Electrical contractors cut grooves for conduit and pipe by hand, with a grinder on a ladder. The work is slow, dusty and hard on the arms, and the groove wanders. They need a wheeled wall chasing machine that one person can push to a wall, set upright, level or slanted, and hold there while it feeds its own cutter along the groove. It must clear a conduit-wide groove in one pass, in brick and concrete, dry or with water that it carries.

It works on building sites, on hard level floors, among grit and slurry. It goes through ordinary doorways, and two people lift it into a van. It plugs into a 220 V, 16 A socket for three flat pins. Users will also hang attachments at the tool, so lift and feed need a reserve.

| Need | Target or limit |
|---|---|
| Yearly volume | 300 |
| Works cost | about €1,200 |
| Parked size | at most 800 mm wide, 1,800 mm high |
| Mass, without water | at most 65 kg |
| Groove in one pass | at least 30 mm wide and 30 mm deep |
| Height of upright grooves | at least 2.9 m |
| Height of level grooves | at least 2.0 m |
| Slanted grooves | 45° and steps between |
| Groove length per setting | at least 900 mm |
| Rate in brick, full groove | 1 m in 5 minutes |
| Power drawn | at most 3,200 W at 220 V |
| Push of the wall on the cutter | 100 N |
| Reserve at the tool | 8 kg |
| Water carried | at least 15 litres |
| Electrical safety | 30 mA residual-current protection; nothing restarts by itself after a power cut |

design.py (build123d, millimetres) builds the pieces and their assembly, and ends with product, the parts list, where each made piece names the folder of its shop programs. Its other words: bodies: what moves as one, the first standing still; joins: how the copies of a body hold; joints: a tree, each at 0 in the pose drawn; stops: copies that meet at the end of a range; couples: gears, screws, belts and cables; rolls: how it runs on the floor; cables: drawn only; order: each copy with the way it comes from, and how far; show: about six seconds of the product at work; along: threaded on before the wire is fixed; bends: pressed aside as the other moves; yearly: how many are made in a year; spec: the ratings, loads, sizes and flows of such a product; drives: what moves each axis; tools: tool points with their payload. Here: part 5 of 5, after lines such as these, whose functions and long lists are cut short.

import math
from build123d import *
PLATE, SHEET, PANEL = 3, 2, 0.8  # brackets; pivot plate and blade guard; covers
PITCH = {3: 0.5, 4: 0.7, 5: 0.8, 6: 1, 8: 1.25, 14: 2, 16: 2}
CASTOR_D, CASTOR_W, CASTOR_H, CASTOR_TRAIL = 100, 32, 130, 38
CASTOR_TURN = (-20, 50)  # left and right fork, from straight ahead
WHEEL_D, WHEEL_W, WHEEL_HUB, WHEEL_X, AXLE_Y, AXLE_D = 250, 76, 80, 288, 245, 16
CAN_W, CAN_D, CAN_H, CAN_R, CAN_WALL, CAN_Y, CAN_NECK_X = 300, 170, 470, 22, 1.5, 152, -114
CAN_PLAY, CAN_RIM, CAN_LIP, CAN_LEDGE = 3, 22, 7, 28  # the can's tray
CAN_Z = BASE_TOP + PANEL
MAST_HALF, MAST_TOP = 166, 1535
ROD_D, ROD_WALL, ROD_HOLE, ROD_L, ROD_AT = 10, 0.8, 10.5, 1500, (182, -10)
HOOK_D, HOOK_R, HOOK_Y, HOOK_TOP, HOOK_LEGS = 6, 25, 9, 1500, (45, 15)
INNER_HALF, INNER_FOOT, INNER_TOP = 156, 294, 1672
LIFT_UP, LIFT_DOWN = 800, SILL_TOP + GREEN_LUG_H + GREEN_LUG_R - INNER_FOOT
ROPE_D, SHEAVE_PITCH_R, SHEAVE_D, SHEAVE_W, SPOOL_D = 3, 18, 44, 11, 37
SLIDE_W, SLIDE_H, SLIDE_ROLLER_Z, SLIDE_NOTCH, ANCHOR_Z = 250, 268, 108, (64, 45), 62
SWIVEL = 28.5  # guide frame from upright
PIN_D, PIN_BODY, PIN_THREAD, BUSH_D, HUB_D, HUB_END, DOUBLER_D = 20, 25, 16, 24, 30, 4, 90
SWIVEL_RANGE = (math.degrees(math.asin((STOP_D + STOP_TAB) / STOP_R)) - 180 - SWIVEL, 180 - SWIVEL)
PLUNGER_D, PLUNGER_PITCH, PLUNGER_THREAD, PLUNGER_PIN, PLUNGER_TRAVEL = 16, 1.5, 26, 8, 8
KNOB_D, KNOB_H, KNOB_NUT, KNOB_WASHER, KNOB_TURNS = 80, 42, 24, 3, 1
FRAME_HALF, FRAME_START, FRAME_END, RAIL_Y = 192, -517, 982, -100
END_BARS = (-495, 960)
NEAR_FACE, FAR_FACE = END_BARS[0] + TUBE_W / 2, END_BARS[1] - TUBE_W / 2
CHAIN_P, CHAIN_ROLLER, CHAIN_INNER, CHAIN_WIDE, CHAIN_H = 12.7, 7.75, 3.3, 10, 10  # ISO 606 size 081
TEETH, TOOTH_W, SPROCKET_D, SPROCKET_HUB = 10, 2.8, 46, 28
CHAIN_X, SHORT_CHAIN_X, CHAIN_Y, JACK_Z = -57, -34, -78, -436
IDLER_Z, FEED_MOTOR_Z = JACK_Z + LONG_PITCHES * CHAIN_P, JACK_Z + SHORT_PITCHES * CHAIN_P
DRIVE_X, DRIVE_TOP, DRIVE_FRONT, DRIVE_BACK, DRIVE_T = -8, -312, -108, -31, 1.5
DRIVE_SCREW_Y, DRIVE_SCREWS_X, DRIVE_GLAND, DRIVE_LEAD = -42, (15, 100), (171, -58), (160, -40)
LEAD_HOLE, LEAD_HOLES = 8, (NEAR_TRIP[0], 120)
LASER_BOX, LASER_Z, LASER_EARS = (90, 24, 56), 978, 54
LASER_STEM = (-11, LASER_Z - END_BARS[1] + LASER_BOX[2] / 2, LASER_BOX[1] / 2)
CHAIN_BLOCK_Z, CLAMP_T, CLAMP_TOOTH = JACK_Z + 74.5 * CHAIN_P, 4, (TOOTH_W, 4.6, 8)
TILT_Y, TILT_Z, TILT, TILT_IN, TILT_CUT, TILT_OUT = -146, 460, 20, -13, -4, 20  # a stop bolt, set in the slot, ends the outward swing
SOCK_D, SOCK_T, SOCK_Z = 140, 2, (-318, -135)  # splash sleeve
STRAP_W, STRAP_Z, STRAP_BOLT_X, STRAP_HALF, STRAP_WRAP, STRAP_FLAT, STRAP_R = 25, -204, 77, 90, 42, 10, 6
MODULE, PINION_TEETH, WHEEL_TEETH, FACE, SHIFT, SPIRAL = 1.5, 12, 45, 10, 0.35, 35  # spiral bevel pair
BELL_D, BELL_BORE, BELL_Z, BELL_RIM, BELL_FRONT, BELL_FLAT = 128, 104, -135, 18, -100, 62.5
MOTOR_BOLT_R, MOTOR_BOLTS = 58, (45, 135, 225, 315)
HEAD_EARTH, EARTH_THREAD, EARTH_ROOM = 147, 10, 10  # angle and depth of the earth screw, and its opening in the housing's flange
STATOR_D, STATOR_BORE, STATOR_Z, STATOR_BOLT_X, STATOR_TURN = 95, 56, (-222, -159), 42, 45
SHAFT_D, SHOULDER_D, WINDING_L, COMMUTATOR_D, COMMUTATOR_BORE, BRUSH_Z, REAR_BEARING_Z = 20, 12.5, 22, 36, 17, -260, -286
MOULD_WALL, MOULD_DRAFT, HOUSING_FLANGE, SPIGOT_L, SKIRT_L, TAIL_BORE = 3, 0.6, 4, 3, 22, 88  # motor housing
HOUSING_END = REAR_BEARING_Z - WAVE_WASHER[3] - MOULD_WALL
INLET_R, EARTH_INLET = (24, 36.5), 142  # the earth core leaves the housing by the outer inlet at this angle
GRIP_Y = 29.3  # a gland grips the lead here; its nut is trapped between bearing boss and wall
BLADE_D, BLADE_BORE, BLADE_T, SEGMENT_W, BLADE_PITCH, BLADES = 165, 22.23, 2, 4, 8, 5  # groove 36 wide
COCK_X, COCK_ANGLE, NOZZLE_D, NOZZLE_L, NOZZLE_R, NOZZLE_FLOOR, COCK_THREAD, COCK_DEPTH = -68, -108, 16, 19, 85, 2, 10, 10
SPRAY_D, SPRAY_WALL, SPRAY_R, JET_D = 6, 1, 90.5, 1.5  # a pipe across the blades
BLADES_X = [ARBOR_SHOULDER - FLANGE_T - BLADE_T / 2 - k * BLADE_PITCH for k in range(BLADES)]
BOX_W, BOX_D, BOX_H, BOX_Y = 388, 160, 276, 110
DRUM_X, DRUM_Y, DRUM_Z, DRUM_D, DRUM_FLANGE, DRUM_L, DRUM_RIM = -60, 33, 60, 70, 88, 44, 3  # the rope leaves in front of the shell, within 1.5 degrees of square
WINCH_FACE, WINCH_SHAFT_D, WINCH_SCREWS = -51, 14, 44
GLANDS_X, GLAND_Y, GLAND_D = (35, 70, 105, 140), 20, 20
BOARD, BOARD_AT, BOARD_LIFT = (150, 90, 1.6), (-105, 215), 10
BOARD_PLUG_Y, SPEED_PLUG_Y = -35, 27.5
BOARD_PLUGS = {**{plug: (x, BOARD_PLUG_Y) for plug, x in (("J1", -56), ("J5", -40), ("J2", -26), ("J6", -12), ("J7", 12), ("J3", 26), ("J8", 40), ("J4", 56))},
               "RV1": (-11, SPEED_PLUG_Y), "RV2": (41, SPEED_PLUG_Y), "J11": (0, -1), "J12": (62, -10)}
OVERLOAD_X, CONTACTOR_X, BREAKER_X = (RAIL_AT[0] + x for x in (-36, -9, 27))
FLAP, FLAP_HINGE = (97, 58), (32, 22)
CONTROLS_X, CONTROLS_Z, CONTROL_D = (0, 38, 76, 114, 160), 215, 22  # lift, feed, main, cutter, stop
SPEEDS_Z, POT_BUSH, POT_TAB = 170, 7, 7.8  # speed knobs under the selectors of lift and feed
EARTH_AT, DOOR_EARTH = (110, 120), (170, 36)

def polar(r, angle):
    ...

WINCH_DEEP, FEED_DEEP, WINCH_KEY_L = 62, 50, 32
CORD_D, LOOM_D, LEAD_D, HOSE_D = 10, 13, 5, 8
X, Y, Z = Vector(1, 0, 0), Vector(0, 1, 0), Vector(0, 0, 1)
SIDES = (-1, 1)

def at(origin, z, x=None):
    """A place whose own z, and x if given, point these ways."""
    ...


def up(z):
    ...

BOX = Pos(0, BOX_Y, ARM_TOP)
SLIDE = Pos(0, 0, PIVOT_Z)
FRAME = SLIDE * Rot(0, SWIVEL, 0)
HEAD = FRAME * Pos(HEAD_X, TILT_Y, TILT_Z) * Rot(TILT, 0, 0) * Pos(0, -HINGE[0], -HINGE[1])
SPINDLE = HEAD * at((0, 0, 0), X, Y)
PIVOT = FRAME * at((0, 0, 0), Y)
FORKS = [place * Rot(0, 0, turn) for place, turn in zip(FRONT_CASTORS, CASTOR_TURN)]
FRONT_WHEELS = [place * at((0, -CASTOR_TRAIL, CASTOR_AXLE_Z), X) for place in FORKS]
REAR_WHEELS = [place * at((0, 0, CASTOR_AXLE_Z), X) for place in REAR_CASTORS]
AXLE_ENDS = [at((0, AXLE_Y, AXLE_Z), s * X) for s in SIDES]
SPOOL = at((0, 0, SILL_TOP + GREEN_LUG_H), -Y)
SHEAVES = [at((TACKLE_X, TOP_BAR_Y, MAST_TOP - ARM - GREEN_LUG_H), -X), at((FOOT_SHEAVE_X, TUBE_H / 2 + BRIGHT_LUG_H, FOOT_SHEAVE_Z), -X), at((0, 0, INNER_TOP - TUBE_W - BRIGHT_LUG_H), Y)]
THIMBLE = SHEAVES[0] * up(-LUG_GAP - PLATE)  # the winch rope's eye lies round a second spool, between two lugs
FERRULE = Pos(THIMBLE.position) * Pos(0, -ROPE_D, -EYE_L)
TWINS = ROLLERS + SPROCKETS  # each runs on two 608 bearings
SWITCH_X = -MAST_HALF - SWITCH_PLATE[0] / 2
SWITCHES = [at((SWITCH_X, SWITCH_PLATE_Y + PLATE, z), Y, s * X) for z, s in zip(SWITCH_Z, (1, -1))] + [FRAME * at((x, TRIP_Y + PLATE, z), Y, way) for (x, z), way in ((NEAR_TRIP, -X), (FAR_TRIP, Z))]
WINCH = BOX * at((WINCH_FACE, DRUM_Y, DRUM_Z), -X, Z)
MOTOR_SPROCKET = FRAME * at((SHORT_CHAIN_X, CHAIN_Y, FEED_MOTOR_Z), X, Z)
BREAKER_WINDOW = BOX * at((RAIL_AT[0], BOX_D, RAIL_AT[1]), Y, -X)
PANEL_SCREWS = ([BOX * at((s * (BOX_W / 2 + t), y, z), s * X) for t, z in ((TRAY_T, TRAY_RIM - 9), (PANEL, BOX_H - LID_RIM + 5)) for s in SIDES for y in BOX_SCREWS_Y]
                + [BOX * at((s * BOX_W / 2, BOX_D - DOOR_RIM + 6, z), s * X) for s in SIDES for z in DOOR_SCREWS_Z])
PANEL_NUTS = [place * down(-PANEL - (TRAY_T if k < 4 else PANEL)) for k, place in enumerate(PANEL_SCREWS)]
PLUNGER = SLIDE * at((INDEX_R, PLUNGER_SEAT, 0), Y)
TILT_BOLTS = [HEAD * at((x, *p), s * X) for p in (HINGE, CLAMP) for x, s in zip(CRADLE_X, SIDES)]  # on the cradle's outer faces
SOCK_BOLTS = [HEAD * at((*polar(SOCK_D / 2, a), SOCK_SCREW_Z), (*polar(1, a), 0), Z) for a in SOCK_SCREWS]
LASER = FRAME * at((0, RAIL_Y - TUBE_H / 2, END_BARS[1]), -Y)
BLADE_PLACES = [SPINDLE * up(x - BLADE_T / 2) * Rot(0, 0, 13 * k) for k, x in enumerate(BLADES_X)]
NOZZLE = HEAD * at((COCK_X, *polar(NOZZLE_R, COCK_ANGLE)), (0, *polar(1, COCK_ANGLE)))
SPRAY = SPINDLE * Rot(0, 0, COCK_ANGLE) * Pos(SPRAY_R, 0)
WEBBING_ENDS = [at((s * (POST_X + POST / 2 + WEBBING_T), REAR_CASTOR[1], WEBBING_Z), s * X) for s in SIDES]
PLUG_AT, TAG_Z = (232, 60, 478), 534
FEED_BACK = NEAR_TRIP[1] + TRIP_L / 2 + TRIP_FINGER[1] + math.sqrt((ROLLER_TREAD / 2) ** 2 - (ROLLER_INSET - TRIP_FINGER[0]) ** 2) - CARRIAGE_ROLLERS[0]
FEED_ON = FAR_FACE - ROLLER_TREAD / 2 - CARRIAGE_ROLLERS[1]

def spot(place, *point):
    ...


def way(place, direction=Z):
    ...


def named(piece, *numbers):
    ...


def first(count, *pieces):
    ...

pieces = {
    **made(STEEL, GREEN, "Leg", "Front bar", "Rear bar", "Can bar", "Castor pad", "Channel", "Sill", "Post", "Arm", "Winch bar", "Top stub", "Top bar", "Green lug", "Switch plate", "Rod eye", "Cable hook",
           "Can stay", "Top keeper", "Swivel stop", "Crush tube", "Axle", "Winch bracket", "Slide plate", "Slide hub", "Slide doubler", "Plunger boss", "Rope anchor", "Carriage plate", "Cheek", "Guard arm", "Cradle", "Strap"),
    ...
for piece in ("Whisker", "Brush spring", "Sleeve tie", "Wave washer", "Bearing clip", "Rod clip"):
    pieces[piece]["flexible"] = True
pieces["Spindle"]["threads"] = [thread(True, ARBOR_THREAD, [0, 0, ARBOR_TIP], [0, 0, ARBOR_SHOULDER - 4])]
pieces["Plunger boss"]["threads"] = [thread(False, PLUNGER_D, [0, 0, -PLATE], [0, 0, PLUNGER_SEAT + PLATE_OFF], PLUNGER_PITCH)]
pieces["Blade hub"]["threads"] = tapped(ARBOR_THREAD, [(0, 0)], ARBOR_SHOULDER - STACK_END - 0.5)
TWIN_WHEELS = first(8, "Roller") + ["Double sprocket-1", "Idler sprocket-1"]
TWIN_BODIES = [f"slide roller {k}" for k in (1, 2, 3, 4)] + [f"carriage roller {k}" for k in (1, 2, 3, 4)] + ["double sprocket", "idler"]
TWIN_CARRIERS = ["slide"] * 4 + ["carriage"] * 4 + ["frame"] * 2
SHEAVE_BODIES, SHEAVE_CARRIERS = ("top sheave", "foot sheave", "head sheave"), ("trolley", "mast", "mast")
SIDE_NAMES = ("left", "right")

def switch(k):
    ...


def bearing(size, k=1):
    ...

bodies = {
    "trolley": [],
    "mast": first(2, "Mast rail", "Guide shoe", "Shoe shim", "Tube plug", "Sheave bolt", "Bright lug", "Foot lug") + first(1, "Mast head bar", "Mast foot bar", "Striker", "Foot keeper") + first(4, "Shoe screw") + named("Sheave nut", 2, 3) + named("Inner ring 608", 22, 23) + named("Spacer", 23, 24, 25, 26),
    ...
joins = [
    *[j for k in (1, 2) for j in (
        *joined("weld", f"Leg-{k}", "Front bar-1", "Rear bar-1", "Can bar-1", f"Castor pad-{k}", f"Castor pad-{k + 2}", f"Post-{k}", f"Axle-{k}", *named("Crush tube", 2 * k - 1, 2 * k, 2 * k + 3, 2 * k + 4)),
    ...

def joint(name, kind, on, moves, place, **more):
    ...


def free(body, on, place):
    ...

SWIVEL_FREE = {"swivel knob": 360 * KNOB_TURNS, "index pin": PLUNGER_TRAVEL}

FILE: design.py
joints = [
    joint("lift", "slide", "trolley", "mast", up(INNER_FOOT), range=[LIFT_DOWN, LIFT_UP], after={"swivel": -SWIVEL}),  # upright, the frame goes down between the legs
    joint("slide", "slide", "mast", "slide", SLIDE, range=[LIFT_DOWN, LIFT_UP]),
    joint("swivel", "hinge", "slide", "frame", PIVOT, range=list(SWIVEL_RANGE), after={"lift": 400, **SWIVEL_FREE}, holds_by=["Plunger pin-1", "Swivel disc-1"]),
    joint("index pin", "slide", "slide", "index pin", PLUNGER, range=[0, PLUNGER_TRAVEL]),
    joint("swivel knob", "screw", "frame", "swivel knob", PIVOT * up(HUB_END + KNOB_WASHER), range=[0, 360 * KNOB_TURNS], pitch=PITCH[PIN_THREAD]),
    joint("feed", "slide", "frame", "carriage", FRAME * Pos(0, RAIL_Y, CHAIN_BLOCK_Z), range=[FEED_BACK, FEED_ON]),
    joint("tilt", "hinge", "carriage", "head", TILT_BOLTS[1], range=[TILT_IN, TILT_OUT], holds_by=["Tilt washer-4", "Cheek-2"]),  # sets the depth, with the cutter stopped; the slot's bolt on the left clamps likewise
    joint("spindle", "hinge", "head", "spindle", SPINDLE),
    joint("breaker flap", "hinge", "trolley", "breaker flap", BREAKER_WINDOW * at((0, *FLAP_HINGE), -X), range=[0, 110], holds_by="hand"),
    joint("plug", "ball", "trolley", "plug", Pos(PLUG_AT), slack=True), joint("tag", "hinge", "trolley", "tag", Pos(*PLUG_AT[:2], TAG_Z), slack=True),  # both hang on the cord
    free("armature", "head", HEAD * up(STATOR_Z[1])), free("drum", "trolley", WINCH), free("motor sprocket", "frame", MOTOR_SPROCKET),
    *map(free, TWIN_BODIES, TWIN_CARRIERS, TWINS), *map(free, SHEAVE_BODIES, SHEAVE_CARRIERS, SHEAVES),
    *[j for k, side in enumerate(SIDE_NAMES) for j in (
        free(f"{side} castor", "trolley", FORKS[k]), free(f"{side} front wheel", f"{side} castor", FRONT_WHEELS[k]),
        free(f"{side} rear wheel", "trolley", REAR_WHEELS[k]), free(f"{side} transport wheel", "trolley", AXLE_ENDS[k] * up(WHEEL_X)))],
]


def put(copies, direction=None, travel=60):
    copies = [copies] if isinstance(copies, str) else copies
    return {"put": copies, "from": list(direction), "travel": travel} if direction else {"put": copies}


def group(name, *steps):
    return {"group": name, "steps": list(steps)}


def each(copies, places, sign=1, travel=40):
    """One step a copy, each along its own place's z."""
    return [put(copy, way(place, sign * Z), travel) for copy, place in zip(copies, places)]


def twin_group(k):
    axis = TWINS[k - 1]
    return group(TWIN_BODIES[k - 1], put(TWIN_WHEELS[k - 1]), put(bearing(608, 2 * k - 1), way(axis), 20), put(f"Sleeve-{k}", way(axis, -Z), 30), put(bearing(608, 2 * k), way(axis, -Z), 20))


def rollers_on(numbers, plate, place):
    """The rollers are slipped onto the rails, the plate is laid on them, and their screws come from behind."""
    front, back = way(place, -Y), way(place, Y)
    return [*[step for k, s in zip(numbers, (1, 1, -1, -1)) for step in (twin_group(k), put(f"@{TWIN_BODIES[k - 1]}", way(place, s * X), 30))],
            put(named("Spacer", *[2 * k - 1 for k in numbers]), front, 20), put(plate, front, 60), put(named("Spacer", *[2 * k for k in numbers]), back, 20),
            put(named("Roller screw", *numbers), back, 60), put(named("Roller nut", *numbers), front, 20)]


def sheave_in(k, side, bolt):
    axis = SHEAVES[k - 1]
    return [group(SHEAVE_BODIES[k - 1], put(f"Sheave-{k}"), put(bearing(608, 20 + k), way(axis), 20), put(f"Spacer-{19 + 2 * k}", way(axis), 20), put(f"Spacer-{20 + 2 * k}", way(axis, -Z), 20)),
            put(f"@{SHEAVE_BODIES[k - 1]}", side, 50), put(bolt, way(axis), 52), put(f"Sheave nut-{k}", way(axis, -Z), 15)]


def switch_on(k):
    return [put(switch(k), way(SWITCHES[k - 1]), 40), put(named("Switch screw", *range(4 * k - 3, 4 * k + 1)), way(SWITCHES[k - 1], -Z), 15)]


ACROSS, ALONG = (Vector(way(FRAME, d)) for d in (X, Z))
NOSE, BELOW = Vector(way(HEAD)), Vector(way(HEAD, Y))
order = [
    group("chassis", put("Front bar-1"), put("Leg-1", -X), put("Rear bar-1", X), put("Can bar-1", X), put("Leg-2", X), put("Can stay-1", Z), put("Can tray-1", Z), put(first(4, "Castor pad") + first(2, "Axle"), -Z), put(first(2, "Channel"), Z), put("Sill-1", Z, 1400),
          put(first(2, "Post"), Z), put("Arm-1", Z, 100), put("Winch bar-1", Z), put("Arm-2", Z, 100), put("Top stub-1", -X), put("Top stub-2", X), put("Top bar-1", Y), put(first(2, "Green lug"), Z), put("Top keeper-1", -Z), put(named("Green lug", 3, 4, 5), -Z),
          put(first(2, "Switch plate"), -X), put(["Rod eye-1", "Cable hook-1"], X), put(first(10, "Crush tube"), Z, 25)),
    put("@chassis"), put(first(2, "Arm plug"), -Y, 20),
    *[put([f"{part}-{k}" for part in parts], -Z, 30) for parts in (("Castor plate", "Castor fork", "Castor wheel", "Castor tread"), ("Rear castor bracket", "Rear castor wheel", "Rear castor tread")) for k in (1, 2)],
    *[step for k in (1, 3, 5, 7) for step in (put(named("Leg bolt", k, k + 1), -Z, 42), put(named("Castor nut", k, k + 1), Z, 20),
                                             {"put": named("Pad bolt", k, k + 1), "path": [[0, 0, -21]] + {5: [[40, 0, 0]], 7: [[-40, 0, 0]]}.get(k, [])}, put(named("Castor nut", k + 8, k + 9), Z, 20))],
    *[step for k, s in zip((1, 2), SIDES) for step in (put(f"Axle washer-{2 * k - 1}", s * X, 100), put([f"Wheel rim-{k}", f"Wheel tyre-{k}"], s * X, 100), put(f"Axle washer-{2 * k}", s * X, 20), put(f"Axle clip-{k}", -Y, 25))],
    put("Rope spool-1", Z), put("Sheave bolt-3", -Y, 40), put("Sheave nut-4", Y, 15), put("Rope spool-2", -Z, 50), *sheave_in(1, -Z, "Tackle bolt-1"),
    put("Box tray-1", Z, 60), put(first(4, "Box screw"), Z, 15), {"put": first(4, "Gland"), "path": [[0, 0, -60], [0, 220, 0]]}, put(first(4, "Gland nut"), Z, 20), put("Earth stud-1", -Z, 20), put("Earth nut-1", Z, 20),
    group("shell", put("Box shell-1"), *each(first(8, "Panel nut"), PANEL_NUTS, travel=10)), put("@shell", Z, 40), *each(first(4, "Panel screw"), PANEL_SCREWS, travel=15),
    group("winch bracket", put("Winch bracket-1"), put(first(2, "Winch nut"), Z, 10)),
    group("winch", put(first(1, "Winch gearbox", "Winch motor", "Winch shaft")), put("@winch bracket", -X, 70), put(first(4, "Winch screw"), -X, 20), put("Drum key-1", Z, 15), put("Drum-1", -X, 60),
          put("Keeper washer-1", -X, 10), put("Keeper screw-1", -X, 20), {"put": ["Rope turns-1"], "in_place": "wound"}),
    {"put": ["@winch"], "path": [[0, 15, 0], [0, 0, 300]]}, put(first(2, "Winch bolt"), -Z, 40), put("Drum well-1", Z, 290), put(first(2, "Well screw"), Z, 15),
    group("door panel", put("Box door-1"), *each(named("Panel nut", 9, 10, 11, 12), PANEL_NUTS[8:], travel=10)),
    group("door", put("@door panel"), put("Earth stud-2", Y, 20), put("Earth nut-2", -Y, 20), put("Power supply-1", -Y), put(first(4, "Supply screw"), Y, 10), put(first(6, "Board post"), -Y, 15), put(first(6, "Board screw"), Y, 10), put("Relay board-1", -Y, 20),
          put(named("Board screw", *range(7, 13)), -Y, 10), put(["Breaker window-1", "Breaker flap-1"], Y, 20), put(first(2, "Rail post"), -Y, 20), put(first(2, "Window screw"), Y, 15),
          group("rail", put("DIN rail-1"), put("Breaker-1", X, 60), put("Contactor-1", -X, 80), put("Overload relay-1", -X, 60)), put("@rail", -Y, 80), put(first(2, "Rail screw"), -Y, 12),
          *[step for k in (1, 2) for step in (put(f"Speed pot-{k}", -Y, 20), put(f"Pot nut-{k}", Y, 20), put(f"Speed knob-{k}", Y, 20))],
          put(first(2, "Selector") + first(1, "Main switch", "Cutter switch", "Stop button"), Y, 20), put(first(2, "Selector contacts") + first(1, "Main contacts", "Cutter contacts", "Stop contacts"), -Y, 20)),
    put("@door", Z, 290), *each(named("Panel screw", 9, 10, 11, 12), PANEL_SCREWS[8:], travel=15), put("Box lid-1", Z, 30), *each(named("Panel screw", 5, 6, 7, 8), PANEL_SCREWS[4:], travel=15),
    put("Handle-1", Z, 90), put(first(2, "Handle bolt"), -Y, 40), put(first(2, "Handle nut"), Y, 15),
    group("inner mast", group("mast weldment", put("Mast foot bar-1"), put("Mast rail-1", -X), put("Mast head bar-1", X), put("Mast rail-2", X), put(["Striker-1", "Foot keeper-1"], Y, 30), put(first(2, "Foot lug"), Y, 30), put(first(2, "Bright lug"), -Z, 30)),
          put("@mast weldment"), put(first(2, "Tube plug"), Z, 20), *[step for k, s in zip((1, 2), SIDES) for step in (put(f"Shoe shim-{k}", s * X, 10), put(f"Guide shoe-{k}", s * X, 30), put(named("Shoe screw", 2 * k - 1, 2 * k), s * X, 20))],
          *sheave_in(2, Y, "Sheave bolt-1"), *sheave_in(3, -Z, "Sheave bolt-2"),
          group("slide weldment", put("Slide plate-1"), put(first(1, "Slide hub", "Rope anchor", "Plunger boss"), Y, 20), put("Slide doubler-1", Y, 30), put("Swivel stop-1", -Y, 20)),
          group("slide", put("@slide weldment"), put("Swivel bush-1", -Y, 30), put("Friction lining-1", -Y, 20), put(["Plunger body-1", "Plunger pin-1"], Y, 40)), *rollers_on((1, 2, 3, 4), "@slide", SLIDE)),
    put("@inner mast", Z, 1300), put(first(2, "Liner shim"), Z, 480), put(first(2, "Guide liner"), Z, 480), put(named("Liner screw", 1, 2), -X, 15), put(named("Liner screw", 3, 4), X, 15), put(["Rope stop-1", "Rope ferrule-1"], -Z, 10), *switch_on(1), *switch_on(2),
    group("guide frame",
          group("frame weldment", put("Pivot plate-1"), put("Pivot pin-1", Y, 20), put("Pivot boss-1", -Y, 20), put("Pivot hub-1", Y, 115), put(first(2, "Pivot rib"), Y, 50), put("Swivel disc-1", Y, 70), put(first(2, "Frame rail"), -Y, 30), put(["Frame end bar-1", "Frame laser bar-1"], -Y, 30),
                put(first(2, "Chain fork", "Trip plate") + ["Drive box-1"], Y, 40), put(first(2, "Holder pad"), ALONG, 20), put("Rod holder-1", ALONG, 20), put(first(2, "Holder nut"), ALONG, 20)),
          put("@frame weldment"), put(named("Tube plug", 3, 4), -ALONG, 20), put(named("Tube plug", 5, 6), ALONG, 20), put(first(2, "Grommet"), ALONG, 8),
          {"put": first(1, "Feed gearbox", "Feed motor", "Feed shaft"), "path": [list(35 * ACROSS), [0, 90, 0]]}, put(first(4, "Feed motor screw"), -ACROSS, 14), put("Motor sprocket-1", -ACROSS, 28), put("Set screw-1", -Y, 20),
          group("drive lid", put("Drive lid-1"), put("Grommet-3", ALONG, 8), put("Gland-5", ALONG, 20), put("Gland nut-5", -ALONG, 15)), put("@drive lid", Y, 70), put(first(2, "Drive lid screw"), ALONG, 15),
          *[step for k in (9, 10) for step in (twin_group(k), put(f"@{TWIN_BODIES[k - 1]}", Y, 60), put(named("Spacer", 2 * k - 1, 2 * k), Y, 40), put(f"Roller nut-{k}", Y, 40), put(f"Sprocket bolt-{k - 8}", -ACROSS, 58))],
          {"put": ["Motor chain-1"], "in_place": "opened"}, {"put": ["Feed chain-1"], "in_place": "opened"}, *switch_on(3), *switch_on(4),
          put(first(2, "Rod knob"), ALONG, 20), put(first(1, "Laser box", "Laser head", "Laser rocker"), -Y, 20), put(first(2, "Laser screw"), -Y, 15),
          group("carriage", put("Carriage plate-1"), put("Chain block-1", Y, 20), put(first(2, "Block screw"), -Y, 15)),
          *rollers_on((5, 6, 7, 8), "@carriage", FRAME), put("Chain clamp-1", Y, 15), put(first(4, "Chain screw"), Y, 15),
          put(first(2, "Cheek"), -Y, 30), put(first(4, "Cheek bolt"), Y, 20), put(first(4, "Cheek nut"), -Y, 15),
          put("Guard arm-1", -Y, 20), put(first(2, "Guard arm screw"), -Y, 15), put(first(2, "Guard arm nut"), Y, 12), put("Splash guard-1", -Y, 20), put(first(2, "Guard screw"), -Y, 12), put(first(2, "Guard nut"), Y, 12)),
    put("@guide frame", -Y, 80), put("Knob washer-1", Y, 35), put("Swivel knob-1", Y, 30), put("Keeper washer-2", Y, 25), put("Keeper screw-2", Y, 25),
    group("cutting head", put("Gear case-1"), put(bearing(6003), ACROSS, 80),
          # The front bearing is pressed in by its outer ring and clipped; the rotor then slides through it and screws into the pinion, which is held through the open gear room
          put("Bevel pinion-1", -NOSE, 120), put(bearing(6000), -NOSE, 100), put("Bearing clip-1", -NOSE, 90),
          group("rotor", put(first(1, "Armature", "Commutator") + first(2, "Armature winding")), put("Fan-1", NOSE, 110), put(bearing(6902), NOSE, 80), put(bearing(6000, 2), -NOSE, 15)),
          put("@rotor", -NOSE, 120), put("Fan baffle-1", -NOSE, 165),
          # A tube through the empty seal seat backs the 6003's inner ring while spindle and cover are pressed; the seal follows over a fitting sleeve
          group("spindle", put("Spindle-1"), put("Spindle key-1", BELOW, 15), put("Bevel wheel-1", -ACROSS, 105), put(bearing(6001), ACROSS, 15)), put("@spindle", ACROSS, 150),
          put("Gear cover-1", ACROSS, 25), put(first(4, "Cover screw"), ACROSS, 25), put("Spindle seal-1", -ACROSS, 70),
          group("field", put("Motor housing-1"), put("Gland nut-6", NOSE, 160), put("Gland-6", -NOSE, 15), put("Wave washer-1", NOSE, 160), put(["Stator-1"] + first(2, "Field coil"), NOSE, 115), put(first(2, "Stator screw"), NOSE, 100), put(first(2, "Stator nut"), -NOSE, 70)),
          put("@field", -NOSE, 165), put(first(4, "Motor screw"), -NOSE, 25), put("Earth washer-1", -NOSE, 25), put("Earth screw-1", -NOSE, 25),
          *[put([f"{part}-{k}" for part in ("Brush holder", "Carbon brush", "Brush spring")], s * ACROSS, 45) for k, s in zip((1, 2), SIDES)],
          put(first(2, "Sleeve nut"), -NOSE, 20), put("Splash sleeve-1", -NOSE, 175), *each(first(2, "Sleeve screw"), SOCK_BOLTS, travel=12), {"put": ["Sleeve tie-1"], "in_place": "tied"},
          group("hood", put("Hood band-1"), put("Nozzle-1", way(NOZZLE), 20), put("Spray pipe-1", ACROSS, 50), put("Hood back-1", ACROSS, 20), put(first(3, "Hood pillar"), -ACROSS, 70), put(first(3, "Pillar screw"), ACROSS, 12), put("Water cock-1", way(NOZZLE), 15)),
          put("@hood", -ACROSS, 70), put(first(4, "Hood screw"), -ACROSS, 15), put("Blade hub-1", -ACROSS, 65),
          *[step for k in range(1, BLADES + 1) for step in [put([f"Blade core-{k}", f"Blade segments-{k}"], -ACROSS, 65)] + [put(f"Blade spacer-{k}", -ACROSS, 60)] * (k < BLADES)],
          put("Blade flange-1", -ACROSS, 25), put("Arbor nut-1", -ACROSS, 20),
          group("lid", put("Hood lid-1"), put("Lid bail-1", -ACROSS, 15), put("Sole-1", -ACROSS, 20), put(first(2, "Sole screw"), -ACROSS, 12), put(first(2, "Sole nut"), ACROSS, 12)),
          put("@lid", -BELOW, 130), put(named("Pillar screw", 4, 5, 6), -ACROSS, 12),
          group("cradle", put("Cradle-1"), put(named("Cradle nut", 1, 3), ACROSS, 15), put(named("Cradle nut", 2, 4), -ACROSS, 15), put(first(2, "Cradle pad"), -BELOW, 15)),
          put("Head bush-1", BELOW, 15), put("@cradle", BELOW, 40), put("Head bolt-1", BELOW, 30), put("Strap-1", -BELOW, 40), put(first(2, "Strap bolt"), -BELOW, 145), put(first(2, "Strap nut"), BELOW, 15)),
    put("@cutting head", -Y, 220), *each(named("Spacer", 27, 28), TILT_BOLTS, travel=15), *each(first(4, "Tilt washer"), TILT_BOLTS, travel=15), *each(first(4, "Tilt bolt"), TILT_BOLTS, travel=20),
    put("Tilt stop washer-1", ACROSS, 15), put("Tilt stop bolt-1", ACROSS, 35), *[{"put": [copy], "path": [list(-off * ACROSS), [0, -150, 0]]} for copy, off in (("Head bush-2", 21), ("Tilt stop nut-1", 11))],
    group("can", put("Water can-1"), put("Pump-1", Z, 500), put("Can cap-1", Z, 30)), {"put": ["@can"], "path": [[0, 0, CAN_RIM + 2], [0, 220, 0]]},
    put(["Can strap-1", "Strap buckle-1"], Y, 100), *each(first(2, "Can strap washer"), WEBBING_ENDS, travel=10), *each(first(2, "Can strap screw"), WEBBING_ENDS, travel=15),
    put("Gauge rod-1", Z, 720), put("Rod leg-1", Z, ROD_L + 10), put("Rod clip-1", (X - Y).normalized(), 30), put("Mains plug-1", -Z, 30), put("Cord tag-1", X, 80),
]

WORLD = Pos()


def cable(d, finish, *points):
    """Each point: body, place, the point there, and the cable's direction."""
    return {"d": d, "finish": finish, "through": [[body, spot(place, *p), way(place, Vector(w).normalized())] for body, place, p, w in points]}


def on(body, place, *pairs):
    return [(body, place, p, w) for p, w in zip(pairs[::2], pairs[1::2])]


def fixed(*pairs):
    return on("trolley", WORLD, *pairs)


def in_box(*pairs):
    return on("trolley", BOX, *pairs)


def over(body, centre, across, top, r=SHEAVE_PITCH_R + 0.2):
    """Half a turn round a sheave: arrives on the side opposite to across, leaves on that side."""
    c = Vector(spot(centre))
    return on(body, WORLD, *[v for a in (0, 45, 90, 135, 180) for v in (c - across * polar(r, a)[0] + top * polar(r, a)[1], across * polar(1, a)[1] + top * polar(1, a)[0])])


ROPE_X, DRUM_R = DRUM_X - DRUM_L + DRUM_RIM + 4.5 * ROPE_D, (DRUM_D + ROPE_D) / 2 + 0.1
DRUM_LEAD = (ROPE_X, DRUM_Y - DRUM_R, DRUM_Z)
# Winch rope: drum, straight up to the top sheave, foot sheave, and a swaged eye round the thimble. Slide rope: spool, head sheave, anchor.
# The stop behind the spool's cross hole is swaged like the other ends, and is left undrawn
ropes = [
    cable(ROPE_D, "steel", ("drum", BOX, DRUM_LEAD, SHEAVES[0].position + SHEAVE_PITCH_R * Y - Vector(spot(BOX, *DRUM_LEAD))), *over("trolley", SHEAVES[0], -Y, Z), *over("mast", SHEAVES[1], -Y, -Z),
          ("trolley", FERRULE, (0, -ROPE_D / 2, 0), Z), *over("trolley", THIMBLE, Y, Z), *on("trolley", FERRULE, (0, ROPE_D / 2, 6), -Z, (0, ROPE_D / 2, -10), -Z)),
    cable(ROPE_D, "steel", *over("trolley", SPOOL, X, -Z), *over("mast", SHEAVES[2], -X, Z), *on("slide", SLIDE, (-SHEAVE_PITCH_R, 0, ANCHOR_Z + 12), -Z, (-SHEAVE_PITCH_R, 0, ANCHOR_Z - 14), -Z)),
]
FEED_TERMINAL = (DRIVE_X + DRIVE_T + FEED_DEEP / 2 + 22, CHAIN_Y + 18, FEED_MOTOR_Z - 48)
CONTACTS_Y = (115, 115, 115, 99, 115)  # backs of the controls' contact blocks
BOARD_FACE = BOX_D - PANEL - BOARD_LIFT - BOARD[2]
HOOK_X, HOOK_Z = MAST_HALF + HOOK_D / 2 + HOOK_R, HOOK_TOP - HOOK_LEGS[0] - HOOK_R + HOOK_D / 2


def out_of_box(k):
    return in_box((GLANDS_X[k], GLAND_Y, 16), -Z, (GLANDS_X[k], GLAND_Y, -32), -Z)


def plugged(reference, *run):
    """From a header of the relay board, along a run in the box."""
    x, z = BOARD_PLUGS[reference]
    return in_box((BOARD_AT[0] + x, BOARD_FACE - 12, BOARD_AT[1] + z), -Y, *run)


def backward(points):
    return [(body, place, p, -Vector(w)) for body, place, p, w in points[::-1]]


def over_hook(x, y, dx, dz):
    """Up behind the right channel at x and y, and over the hook."""
    return fixed((x, y, 860), Z, (x, y, 1340), Z, (HOOK_X + dx, HOOK_Y, HOOK_Z + dz), (0.3, -1, 0))


def spare_turn(dx, dz):
    """A metre more, hung on the hook; it is taken off for cuts above two metres."""
    x = HOOK_X + dx
    return fixed((x + 20, -28, 1250), -Z, (x + 32, 6, 950), Y, (x + 18, 44, 1250), Z, (x, HOOK_Y, HOOK_Z + dz), (0.3, -1, 0))


def rolled(distance):
    """The trolley's way toward the wall, with its front castors running straight."""
    return {"roll": distance, **{f"{side} {part}": value for side, turn in zip(SIDE_NAMES, CASTOR_TURN) for part, value in (("castor", -turn), ("front wheel", math.degrees(2 * distance / CASTOR_D)))}}

# Rails and leads:
#   220 V, 14 A rated and 22 A peak: plug, 3 x 2.5 mm2 cord, residual-current breaker C16, contactor.
#   Earth: cord to the tray's stud, and from there to the door's stud and the power supply, through the loom to the feed motor, and through the cutter lead to its own screw and spring washer on the gear case's bare flange.
#   Shell, lid and chassis are bonded by their screws on bare faces. The wires' ring terminals are left undrawn
#   Contactor coil, 220 V: stop button (2 NC), overload relay and the main switch (start, self-hold). The start runs through the NC contacts of cutter switch, feed selector and lift selector, so it works only with all three at 0 and nothing restarts by itself.
#   The stop button drops the contactor, and with it cutter, both gear motors and the pump; the winch's brake closes.
#   Cutter, 220 V: contactor, overload relay (set to 15 A and 3 s), cutter switch (both poles), 3 x 2.5 mm2 lead, field coils, brushes.
#   24 V, 14.6 A: power supply behind the contactor, to the relay board's J1 and its 10 A fuse. 12 V, 40 mA: a regulator on the board, for the two pulse timers.
#   Winch motor, 24 V 5 A: 5 A fuse, relays K1 and K2, J2, pulsed by Q1; its speed knob is RV1. Its brake, 0.5 A, has the full 24 V from J11 while either relay is on. Lift selector and the two mast switches lie in the coil loops, J5 and J6.
#   Feed motor, 24 V 2.5 A: 3 A fuse, relays K3 and K4, J3, the loom, pulsed by Q2; its speed knob is RV2. Feed selector and the two frame switches lie in the coil loops, J7 and J8, also through the loom.
#   The knobs set about 2 to 25 mm/s. With five blades at full depth the spindle's 2 kW allow 2.5 mm/s in concrete and 5 in brick; the rest is for shallow cuts and the way back.
#   Pump, 24 V 0.6 A: J4, through J12 and the cutter switch (0, dry, wet), so that water flows only while the blades and the fan run; the cock on the hood meters it. The laser has its own cells.
cables = ropes + [
    cable(CORD_D, "black rubber", *in_box((BREAKER_X, 125, 48), -Z, (BREAKER_X - 3, 70, 32), -Y), *out_of_box(3), *fixed((148, 90, 760), -Y), *over_hook(156, 52, -9, 9),
          *fixed((201, -18, 1340), -Z, (225, 20, 1050), (0.2, 0.1, -1), (260, 40, 915), -Z, (233, 48, 817), (-0.3, 0, -1), (229, 60, 650), -Z), ("tag", WORLD, (*PLUG_AT[:2], TAG_Z), -Z), ("plug", WORLD, PLUG_AT, -Z)),
    cable(LOOM_D, "black rubber", *plugged("J3", (-28, 110, 165), (1, 0, -0.6), (40, 90, 100), (0.6, -0.7, -1)), *out_of_box(1), *fixed((95, 88, 745), (0.5, -1, 0)), *over_hook(128, 48, -2, 25),
          *on("mast", WORLD, (295, 35, 750), (-0.1, 0, -1), (274, 35, 613), (-0.1, 0, -1), (268, 28, 490), (-0.1, -0.1, -1), (240, -4, 440), (-1, -0.7, 0.2)),
          *on("frame", FRAME, (222, -55, -80), (-1, 0, 0.2), (*DRIVE_GLAND, -128), -Z, (*DRIVE_GLAND, DRIVE_TOP - 22), -Z, (90, -60, FEED_MOTOR_Z - 40), (-1, 0, -0.4), FEED_TERMINAL, -X)),
    cable(CORD_D, "black rubber", *in_box((CONTROLS_X[3], 99, CONTROLS_Z - 12), -Y, (CONTROLS_X[3] - 3, 58, 150), -Z, (GLANDS_X[2], GLAND_Y, 60), -Z), *out_of_box(2), *fixed((122, 92, 758), (0.4, -1, 0)), *over_hook(143, 52, 2, 8), *spare_turn(9, 32),
          *on("mast", WORLD, (276, -12, 930), (-0.1, 0, -1), (246, -28, 740), (-0.1, -0.1, -1), (232, -80, 650), -Y, (215, -135, 770), (-0.15, -0.15, 1)),
          *on("head", HEAD, (0, GRIP_Y, SOCK_Z[0] - 15), Z, (0, GRIP_Y, HOUSING_END + 12), Z, (0, 34, STATOR_Z[0] - 17), Z)),
    *[cable(3, "red rubber", *on("head", HEAD, (s * 12, -s * 32, STATOR_Z[0] - 17), -Z, (s * 27, -s * 11, BRUSH_Z), s * Y)) for s in SIDES],
    cable(HOSE_D, "black rubber", *fixed((CAN_NECK_X + 5, CAN_Y, CAN_Z + CAN_WALL + 84), Z, (CAN_NECK_X + 5, CAN_Y, 665), Z, (0, 100, 715), X, (140, 62, 740), (0.6, -0.3, 1)), *over_hook(150, 38, 11, 12), *spare_turn(11, 22),
          *on("mast", WORLD, (280, -2, 930), (-0.1, 0, -1), (248, -18, 740), (-0.1, -0.1, -1), (231, -80, 640), -Y, (212, -145, 770), (-0.15, -0.15, 1)),
          *on("head", HEAD, (-20, 56, SOCK_Z[0] - 40), (-0.6, 0, 1), (-72, 52, SOCK_Z[0] + 20), (-0.4, 0, 1), (-88, 10, STRAP_Z), (0, -1, 1)), ("head", NOZZLE, (0, 0, NOZZLE_L + 38), -Z)),
    cable(LEAD_D, "black rubber", *plugged("J4", (12, 108, 130), (1, -0.3, -1)), *out_of_box(0), *fixed((0, 135, 745), -X, (CAN_NECK_X - 5, CAN_Y, 665), -Z, (CAN_NECK_X - 5, CAN_Y, CAN_Z + CAN_WALL + 84), -Z)),
    *[cable(LEAD_D, "black rubber", ("trolley", SWITCHES[k], (0, -45, 12), -Y), *fixed(*run, (GLANDS_X[0] - 20, 126 - 4 * k, 778 - 8 * k), X),
            *in_box((GLANDS_X[0], GLAND_Y + 2 - 4 * k, -30), Z, (GLANDS_X[0], GLAND_Y + 2 - 4 * k, 16), Z, (10, 106, 140 + 10 * k), (-1, 0.2, 0.6)), *backward(plugged(("J6", "J5")[k], (-85, 110, 172 + 8 * k), X)))
      for k, run in enumerate((((SWITCH_X, 24, 700), Z, (-110, 100, 775), X), ((SWITCH_X, 22, 1000), -Z, (SWITCH_X - 24, 50, 820), -Z, (-150, 90, 765), X)))],
    cable(LEAD_D, "black rubber", ("frame", SWITCHES[2], (0, -45, 12), -Y),
          *on("frame", FRAME, (LEAD_HOLES[0], RAIL_Y, NEAR_FACE + 4), -Z, (LEAD_HOLES[0] + 22, RAIL_Y, END_BARS[0]), X, (LEAD_HOLES[1] - 22, RAIL_Y, END_BARS[0]), X, (LEAD_HOLES[1], RAIL_Y, NEAR_FACE + 4), Z, (90, -72, FEED_TERMINAL[2] - 22), (-1, 0.4, 0.3), Vector(FEED_TERMINAL) - 14 * Z, -X)),
    cable(LEAD_D, "black rubber", ("frame", SWITCHES[3], (0, -45, 12), -Y), *on("frame", FRAME, (-26, -76, FAR_FACE - 6), (0, 1, 0.8), (40, -84, END_BARS[1]), X, (FRAME_HALF - 12, -86, FAR_FACE - 20), -Z, (FRAME_HALF - 12, -86, -120), -Z,
          (DRIVE_LEAD[0] - 2, -76, -200), (0, 0.4, -1), (*DRIVE_LEAD, DRIVE_TOP + 30), -Z, (*DRIVE_LEAD, DRIVE_TOP - 16), -Z, (95, -46, FEED_MOTOR_Z - 26), (-1, 0, -0.4), Vector(FEED_TERMINAL) + 10 * Z, -X)),
    cable(3, "black rubber", *on("frame", LASER, (LASER_STEM[0] - 6, LASER_STEM[1] + 38, LASER_STEM[2]), -X, (-66, 82, 14), (-1, -0.3, 0), (-80, 58, 16), -Y, (-LASER_BOX[0] / 2, 34, 14), X)),
    *[cable(4, f"{colour} rubber", *in_box((BREAKER_X, y, 131), Z, ((BREAKER_X + CONTACTOR_X) / 2, y, 152), -X, (CONTACTOR_X + 4, y, 131), -Z)) for colour, y in (("brown", 125), ("blue", 140))],
    cable(4, "green rubber", *in_box((GLANDS_X[3] - 4, GLAND_Y + 6, 18), Y, (EARTH_AT[0], EARTH_AT[1] - 3, 12), Y)),
    cable(4, "green rubber", *in_box((EARTH_AT[0] + 3, EARTH_AT[1], 12), X, (DOOR_EARTH[0] - 16, 116, 20), (1, 0.3, 0.4), (DOOR_EARTH[0], BOX_D - 12, DOOR_EARTH[1] - 3), Y)),
    cable(4, "green rubber", *in_box((EARTH_AT[0] - 3, EARTH_AT[1], 12), -X, (52, 124, 22), (-1, 0.2, 0.6), (36, 145, 60), (0, 1, 1))),
    *[cable(4, "green rubber", *in_box((EARTH_AT[0], EARTH_AT[1] - 3, 9), -Y, (GLANDS_X[k] + 4, GLAND_Y + 6, 18), -Y)) for k in (1, 2)],
    cable(3, "green rubber", *on("head", HEAD, (-2, GRIP_Y + 2, HOUSING_END + 12), Z, (*polar(INLET_R[1], EARTH_INLET), HOUSING_END + 12), -Z, (*polar(INLET_R[1], EARTH_INLET), HOUSING_END - 4), -Z,
                                 (*polar(MOTOR_BOLT_R, HEAD_EARTH), HOUSING_END - 4), Z, (*polar(MOTOR_BOLT_R, HEAD_EARTH), BELL_Z - HOUSING_FLANGE), Z)),
    cable(4, "brown rubber", *in_box((CONTACTOR_X, 112, 49), -Z, ((CONTACTOR_X + OVERLOAD_X) / 2, 112, 32), -X, (OVERLOAD_X, 112, 49), Z)),
    cable(7, "black rubber", *in_box((OVERLOAD_X, 112, 131), Z, (CONTROLS_X[3] - 8, 106, CONTROLS_Z - 20), Z)),
    cable(LEAD_D, "black rubber", *in_box((CONTACTOR_X - 8, 135, 49), -Z, (66, 132, 32), -X, (36, 145, 50), (0, 1, 1))),
    cable(LEAD_D, "red rubber", *plugged("J1", (-120, 112, 160), X, (0, 116, 156), X, (36, 145, 135), Y)),
    *[cable(d, "red rubber", *plugged(plug, (-70, 100, 235 + rise), (1, -0.2, 0.8), (WINCH_FACE + WINCH_DEEP / 2 + rise, 80, DRUM_Z + 179), -Z)) for plug, d, rise in (("J2", LEAD_D, 0), ("J11", 3, 8))],
    *[cable(3, "blue rubber", *plugged(loop, (-30, 104, 194 + 6 * k), X, (CONTROLS_X[k // 2] - 6 + 12 * (k % 2), 115, CONTROLS_Z), Y)) for k, loop in enumerate(("J5", "J6", "J7", "J8"))],
    *[cable(1.4, "grey rubber", *in_box((BOARD_AT[0] + BOARD_PLUGS[knob][0], BOARD_FACE, BOARD_AT[1] + SPEED_PLUG_Y + 2.5 * lead), -Y, (-24, 122 + 5 * k + 1.5 * lead, 215), -Z,
                                        (x - 6 + 2 * lead, 132 + 5 * k + 1.5 * lead, SPEEDS_Z - 2), (1, 0.4, -0.4), (x + 5 * lead, BOX_D - PANEL - 4, SPEEDS_Z - 14), Y))
      for k, (knob, x) in enumerate(zip(("RV1", "RV2"), CONTROLS_X)) for lead in (-1, 0, 1)],
    cable(3, "red rubber", *plugged("J12", (20, 88, 190), X, (CONTROLS_X[3] - 20, 82, 200), X, (CONTROLS_X[3], 99, CONTROLS_Z), Y)),
    *[cable(3, "brown rubber", *in_box((x, 115, CONTROLS_Z - 8), -Y, (x - 4, 96, 170), -Z, (to, 120, 131), -Z)) for x, to in ((CONTROLS_X[2], OVERLOAD_X - 4), (CONTROLS_X[4], BREAKER_X + 8))],
    cable(3, "brown rubber", *in_box((OVERLOAD_X, 134, 131), Z, (OVERLOAD_X + 10, 134, 146), X, (CONTACTOR_X - 7, 134, 131), -Z)),
    *[cable(3, "brown rubber", *in_box((a + 6, back_a, CONTROLS_Z + 12), -Y, ((a + b) / 2, 84, CONTROLS_Z + 12), X, (b - 6, back_b, CONTROLS_Z + 12), Y)) for a, b, back_a, back_b in zip(CONTROLS_X, CONTROLS_X[1:], CONTACTS_Y, CONTACTS_Y[1:])],
]

product = {
    "name": "Automatic wall chasing machine",
    "yearly": 300,
    "pieces": pieces,
    "bodies": bodies,
    "joins": joins,
    "joints": joints,
    "stops": [
        {"joint": "lift", "at": LIFT_DOWN, "between": ["Mast foot bar-1", "Green lug-1"]},
        {"joint": "lift", "at": LIFT_UP, "between": ["Guide shoe-1", "Guide liner-1"]},
        {"joint": "feed", "at": FEED_BACK, "between": ["Roller-5", "Trip plate-1"]},
        {"joint": "feed", "at": FEED_ON, "between": ["Roller-8", "Frame laser bar-1"]},
        {"joint": "tilt", "at": TILT_IN, "between": ["Tilt bolt-4", "Cheek-2"]},
        {"joint": "tilt", "at": TILT_OUT, "between": ["Cradle-1", "Head bush-2"]},
        *[{"joint": "swivel", "at": end, "between": ["Swivel disc-1", "Swivel stop-1"]} for end in SWIVEL_RANGE],
        {"joint": "breaker flap", "at": 0, "between": ["Breaker flap-1", "Breaker window-1"]},
        {"joint": "index pin", "at": 0, "between": ["Plunger pin-1", "Plunger body-1"]},
        {"joint": "swivel knob", "at": 360 * KNOB_TURNS, "between": ["Swivel knob-1", "Keeper washer-2"]},
    ],
    "couples": [
        {"follows": "drum", "drive": "lift", "ratio": -math.degrees(2 / DRUM_R), "cable": True},  # two falls
        {"follows": "slide", "drive": "lift", "ratio": 1, "cable": True},
        # The feed chain travels with the clamp's teeth, and both chains close with a connecting link; they are drawn standing on the frame
        {"follows": "double sprocket", "drive": "feed", "ratio": 360 / (TEETH * CHAIN_P), "between": ["Double sprocket-1", "Chain clamp-1"], "belt": "Feed chain-1"},
        {"follows": "idler", "drive": "double sprocket", "between": ["Idler sprocket-1", "Double sprocket-1"], "belt": "Feed chain-1"},
        {"follows": "motor sprocket", "drive": "double sprocket", "between": ["Motor sprocket-1", "Double sprocket-1"], "belt": "Motor chain-1"},
        {"follows": "armature", "drive": "spindle", "ratio": WHEEL_TEETH / PINION_TEETH, "between": ["Bevel pinion-1", "Bevel wheel-1"]},
    ],
    "bends": [["Whisker-1", "Striker-1"], ["Whisker-2", "Striker-1"], ["Whisker-3", "Roller-5"], ["Whisker-4", "Roller-8"]],
    "drives": [
        {"joint": "lift", "by": ["Winch gearbox-1", "Winch shaft-1"], "rated": 1700, "peak": 2600, "speed": 13, "brake": True},  # 35 N m at 36.5 mm, two falls, 90 %
        {"joint": "feed", "by": ["Feed gearbox-1", "Feed shaft-1"], "rated": 350, "peak": 600, "speed": 25, "brake": True},  # 8 N m at 20.5 mm; its brake is only the self-locking worm
        {"joint": "spindle", "by": ["Stator-1", "Armature-1"], "rated": 4, "peak": 7, "speed": 28800},  # 4,800 rpm
    ],
    "tools": [{"on": "Blade hub-1", "at": spot(BLADE_PLACES[2]), "payload_kg": 8}],
    "cables": cables,
    "order": order,
    "rolls": {"along": [0, -1, 0], "wheels": [[f"{side} {wheel}", f"{tyre}-{k + 1}"] for k, side in enumerate(SIDE_NAMES) for wheel, tyre in (("transport wheel", "Wheel tyre"), ("rear wheel", "Rear castor tread"))]},
    # The depth is set and clamped with the blades at rest; the operator plunges and withdraws them from the handle, by rolling the trolley
    "show": [
        {"move": {"tilt": TILT_CUT, "feed": -650}, "seconds": 1.2},
        {"move": {"spindle": -1080, **rolled(40)}, "seconds": 0.8},
        {"move": {"spindle": -3600, "feed": 250}, "seconds": 1.8, "steady": True},
        {"move": {"spindle": -4320, **rolled(-80)}, "seconds": 0.6},
        {"move": {"lift": 450, "feed": -600}, "seconds": 1.2},
        {"move": SWIVEL_FREE, "seconds": 0.3},
        {"move": {"swivel": -90 - SWIVEL}, "seconds": 1.2},
        {"move": {"swivel knob": 0, "index pin": 0}, "seconds": 0.3},
        {"move": {"spindle": -5040, **rolled(40)}, "seconds": 0.6},
        {"move": {"spindle": -7200, "feed": 0}, "seconds": 1.4, "steady": True},
    ],
    "spec": {
        "grams": 49000,
        "volts": 220,
        "watts": 3200,
        "loads": [{"on": "Blade hub-1", "newtons": 100, "way": [0, 1, 0]}],  # the wall's push on the blades; the rear castors are braked against it, and the operator keeps hold of the handle
        "flows": [{"of": "water", "bar": 0.5, "in": spot(NOZZLE, 0, 0, NOZZLE_L + 34), "out": spot(SPRAY, SPRAY_WALL / 2 - SPRAY_D / 2, 0, BLADES_X[0]), "bore": JET_D}],  # the pump's shut-off head; the five jets get 0.2 to 0.4 bar, by height
    },
}
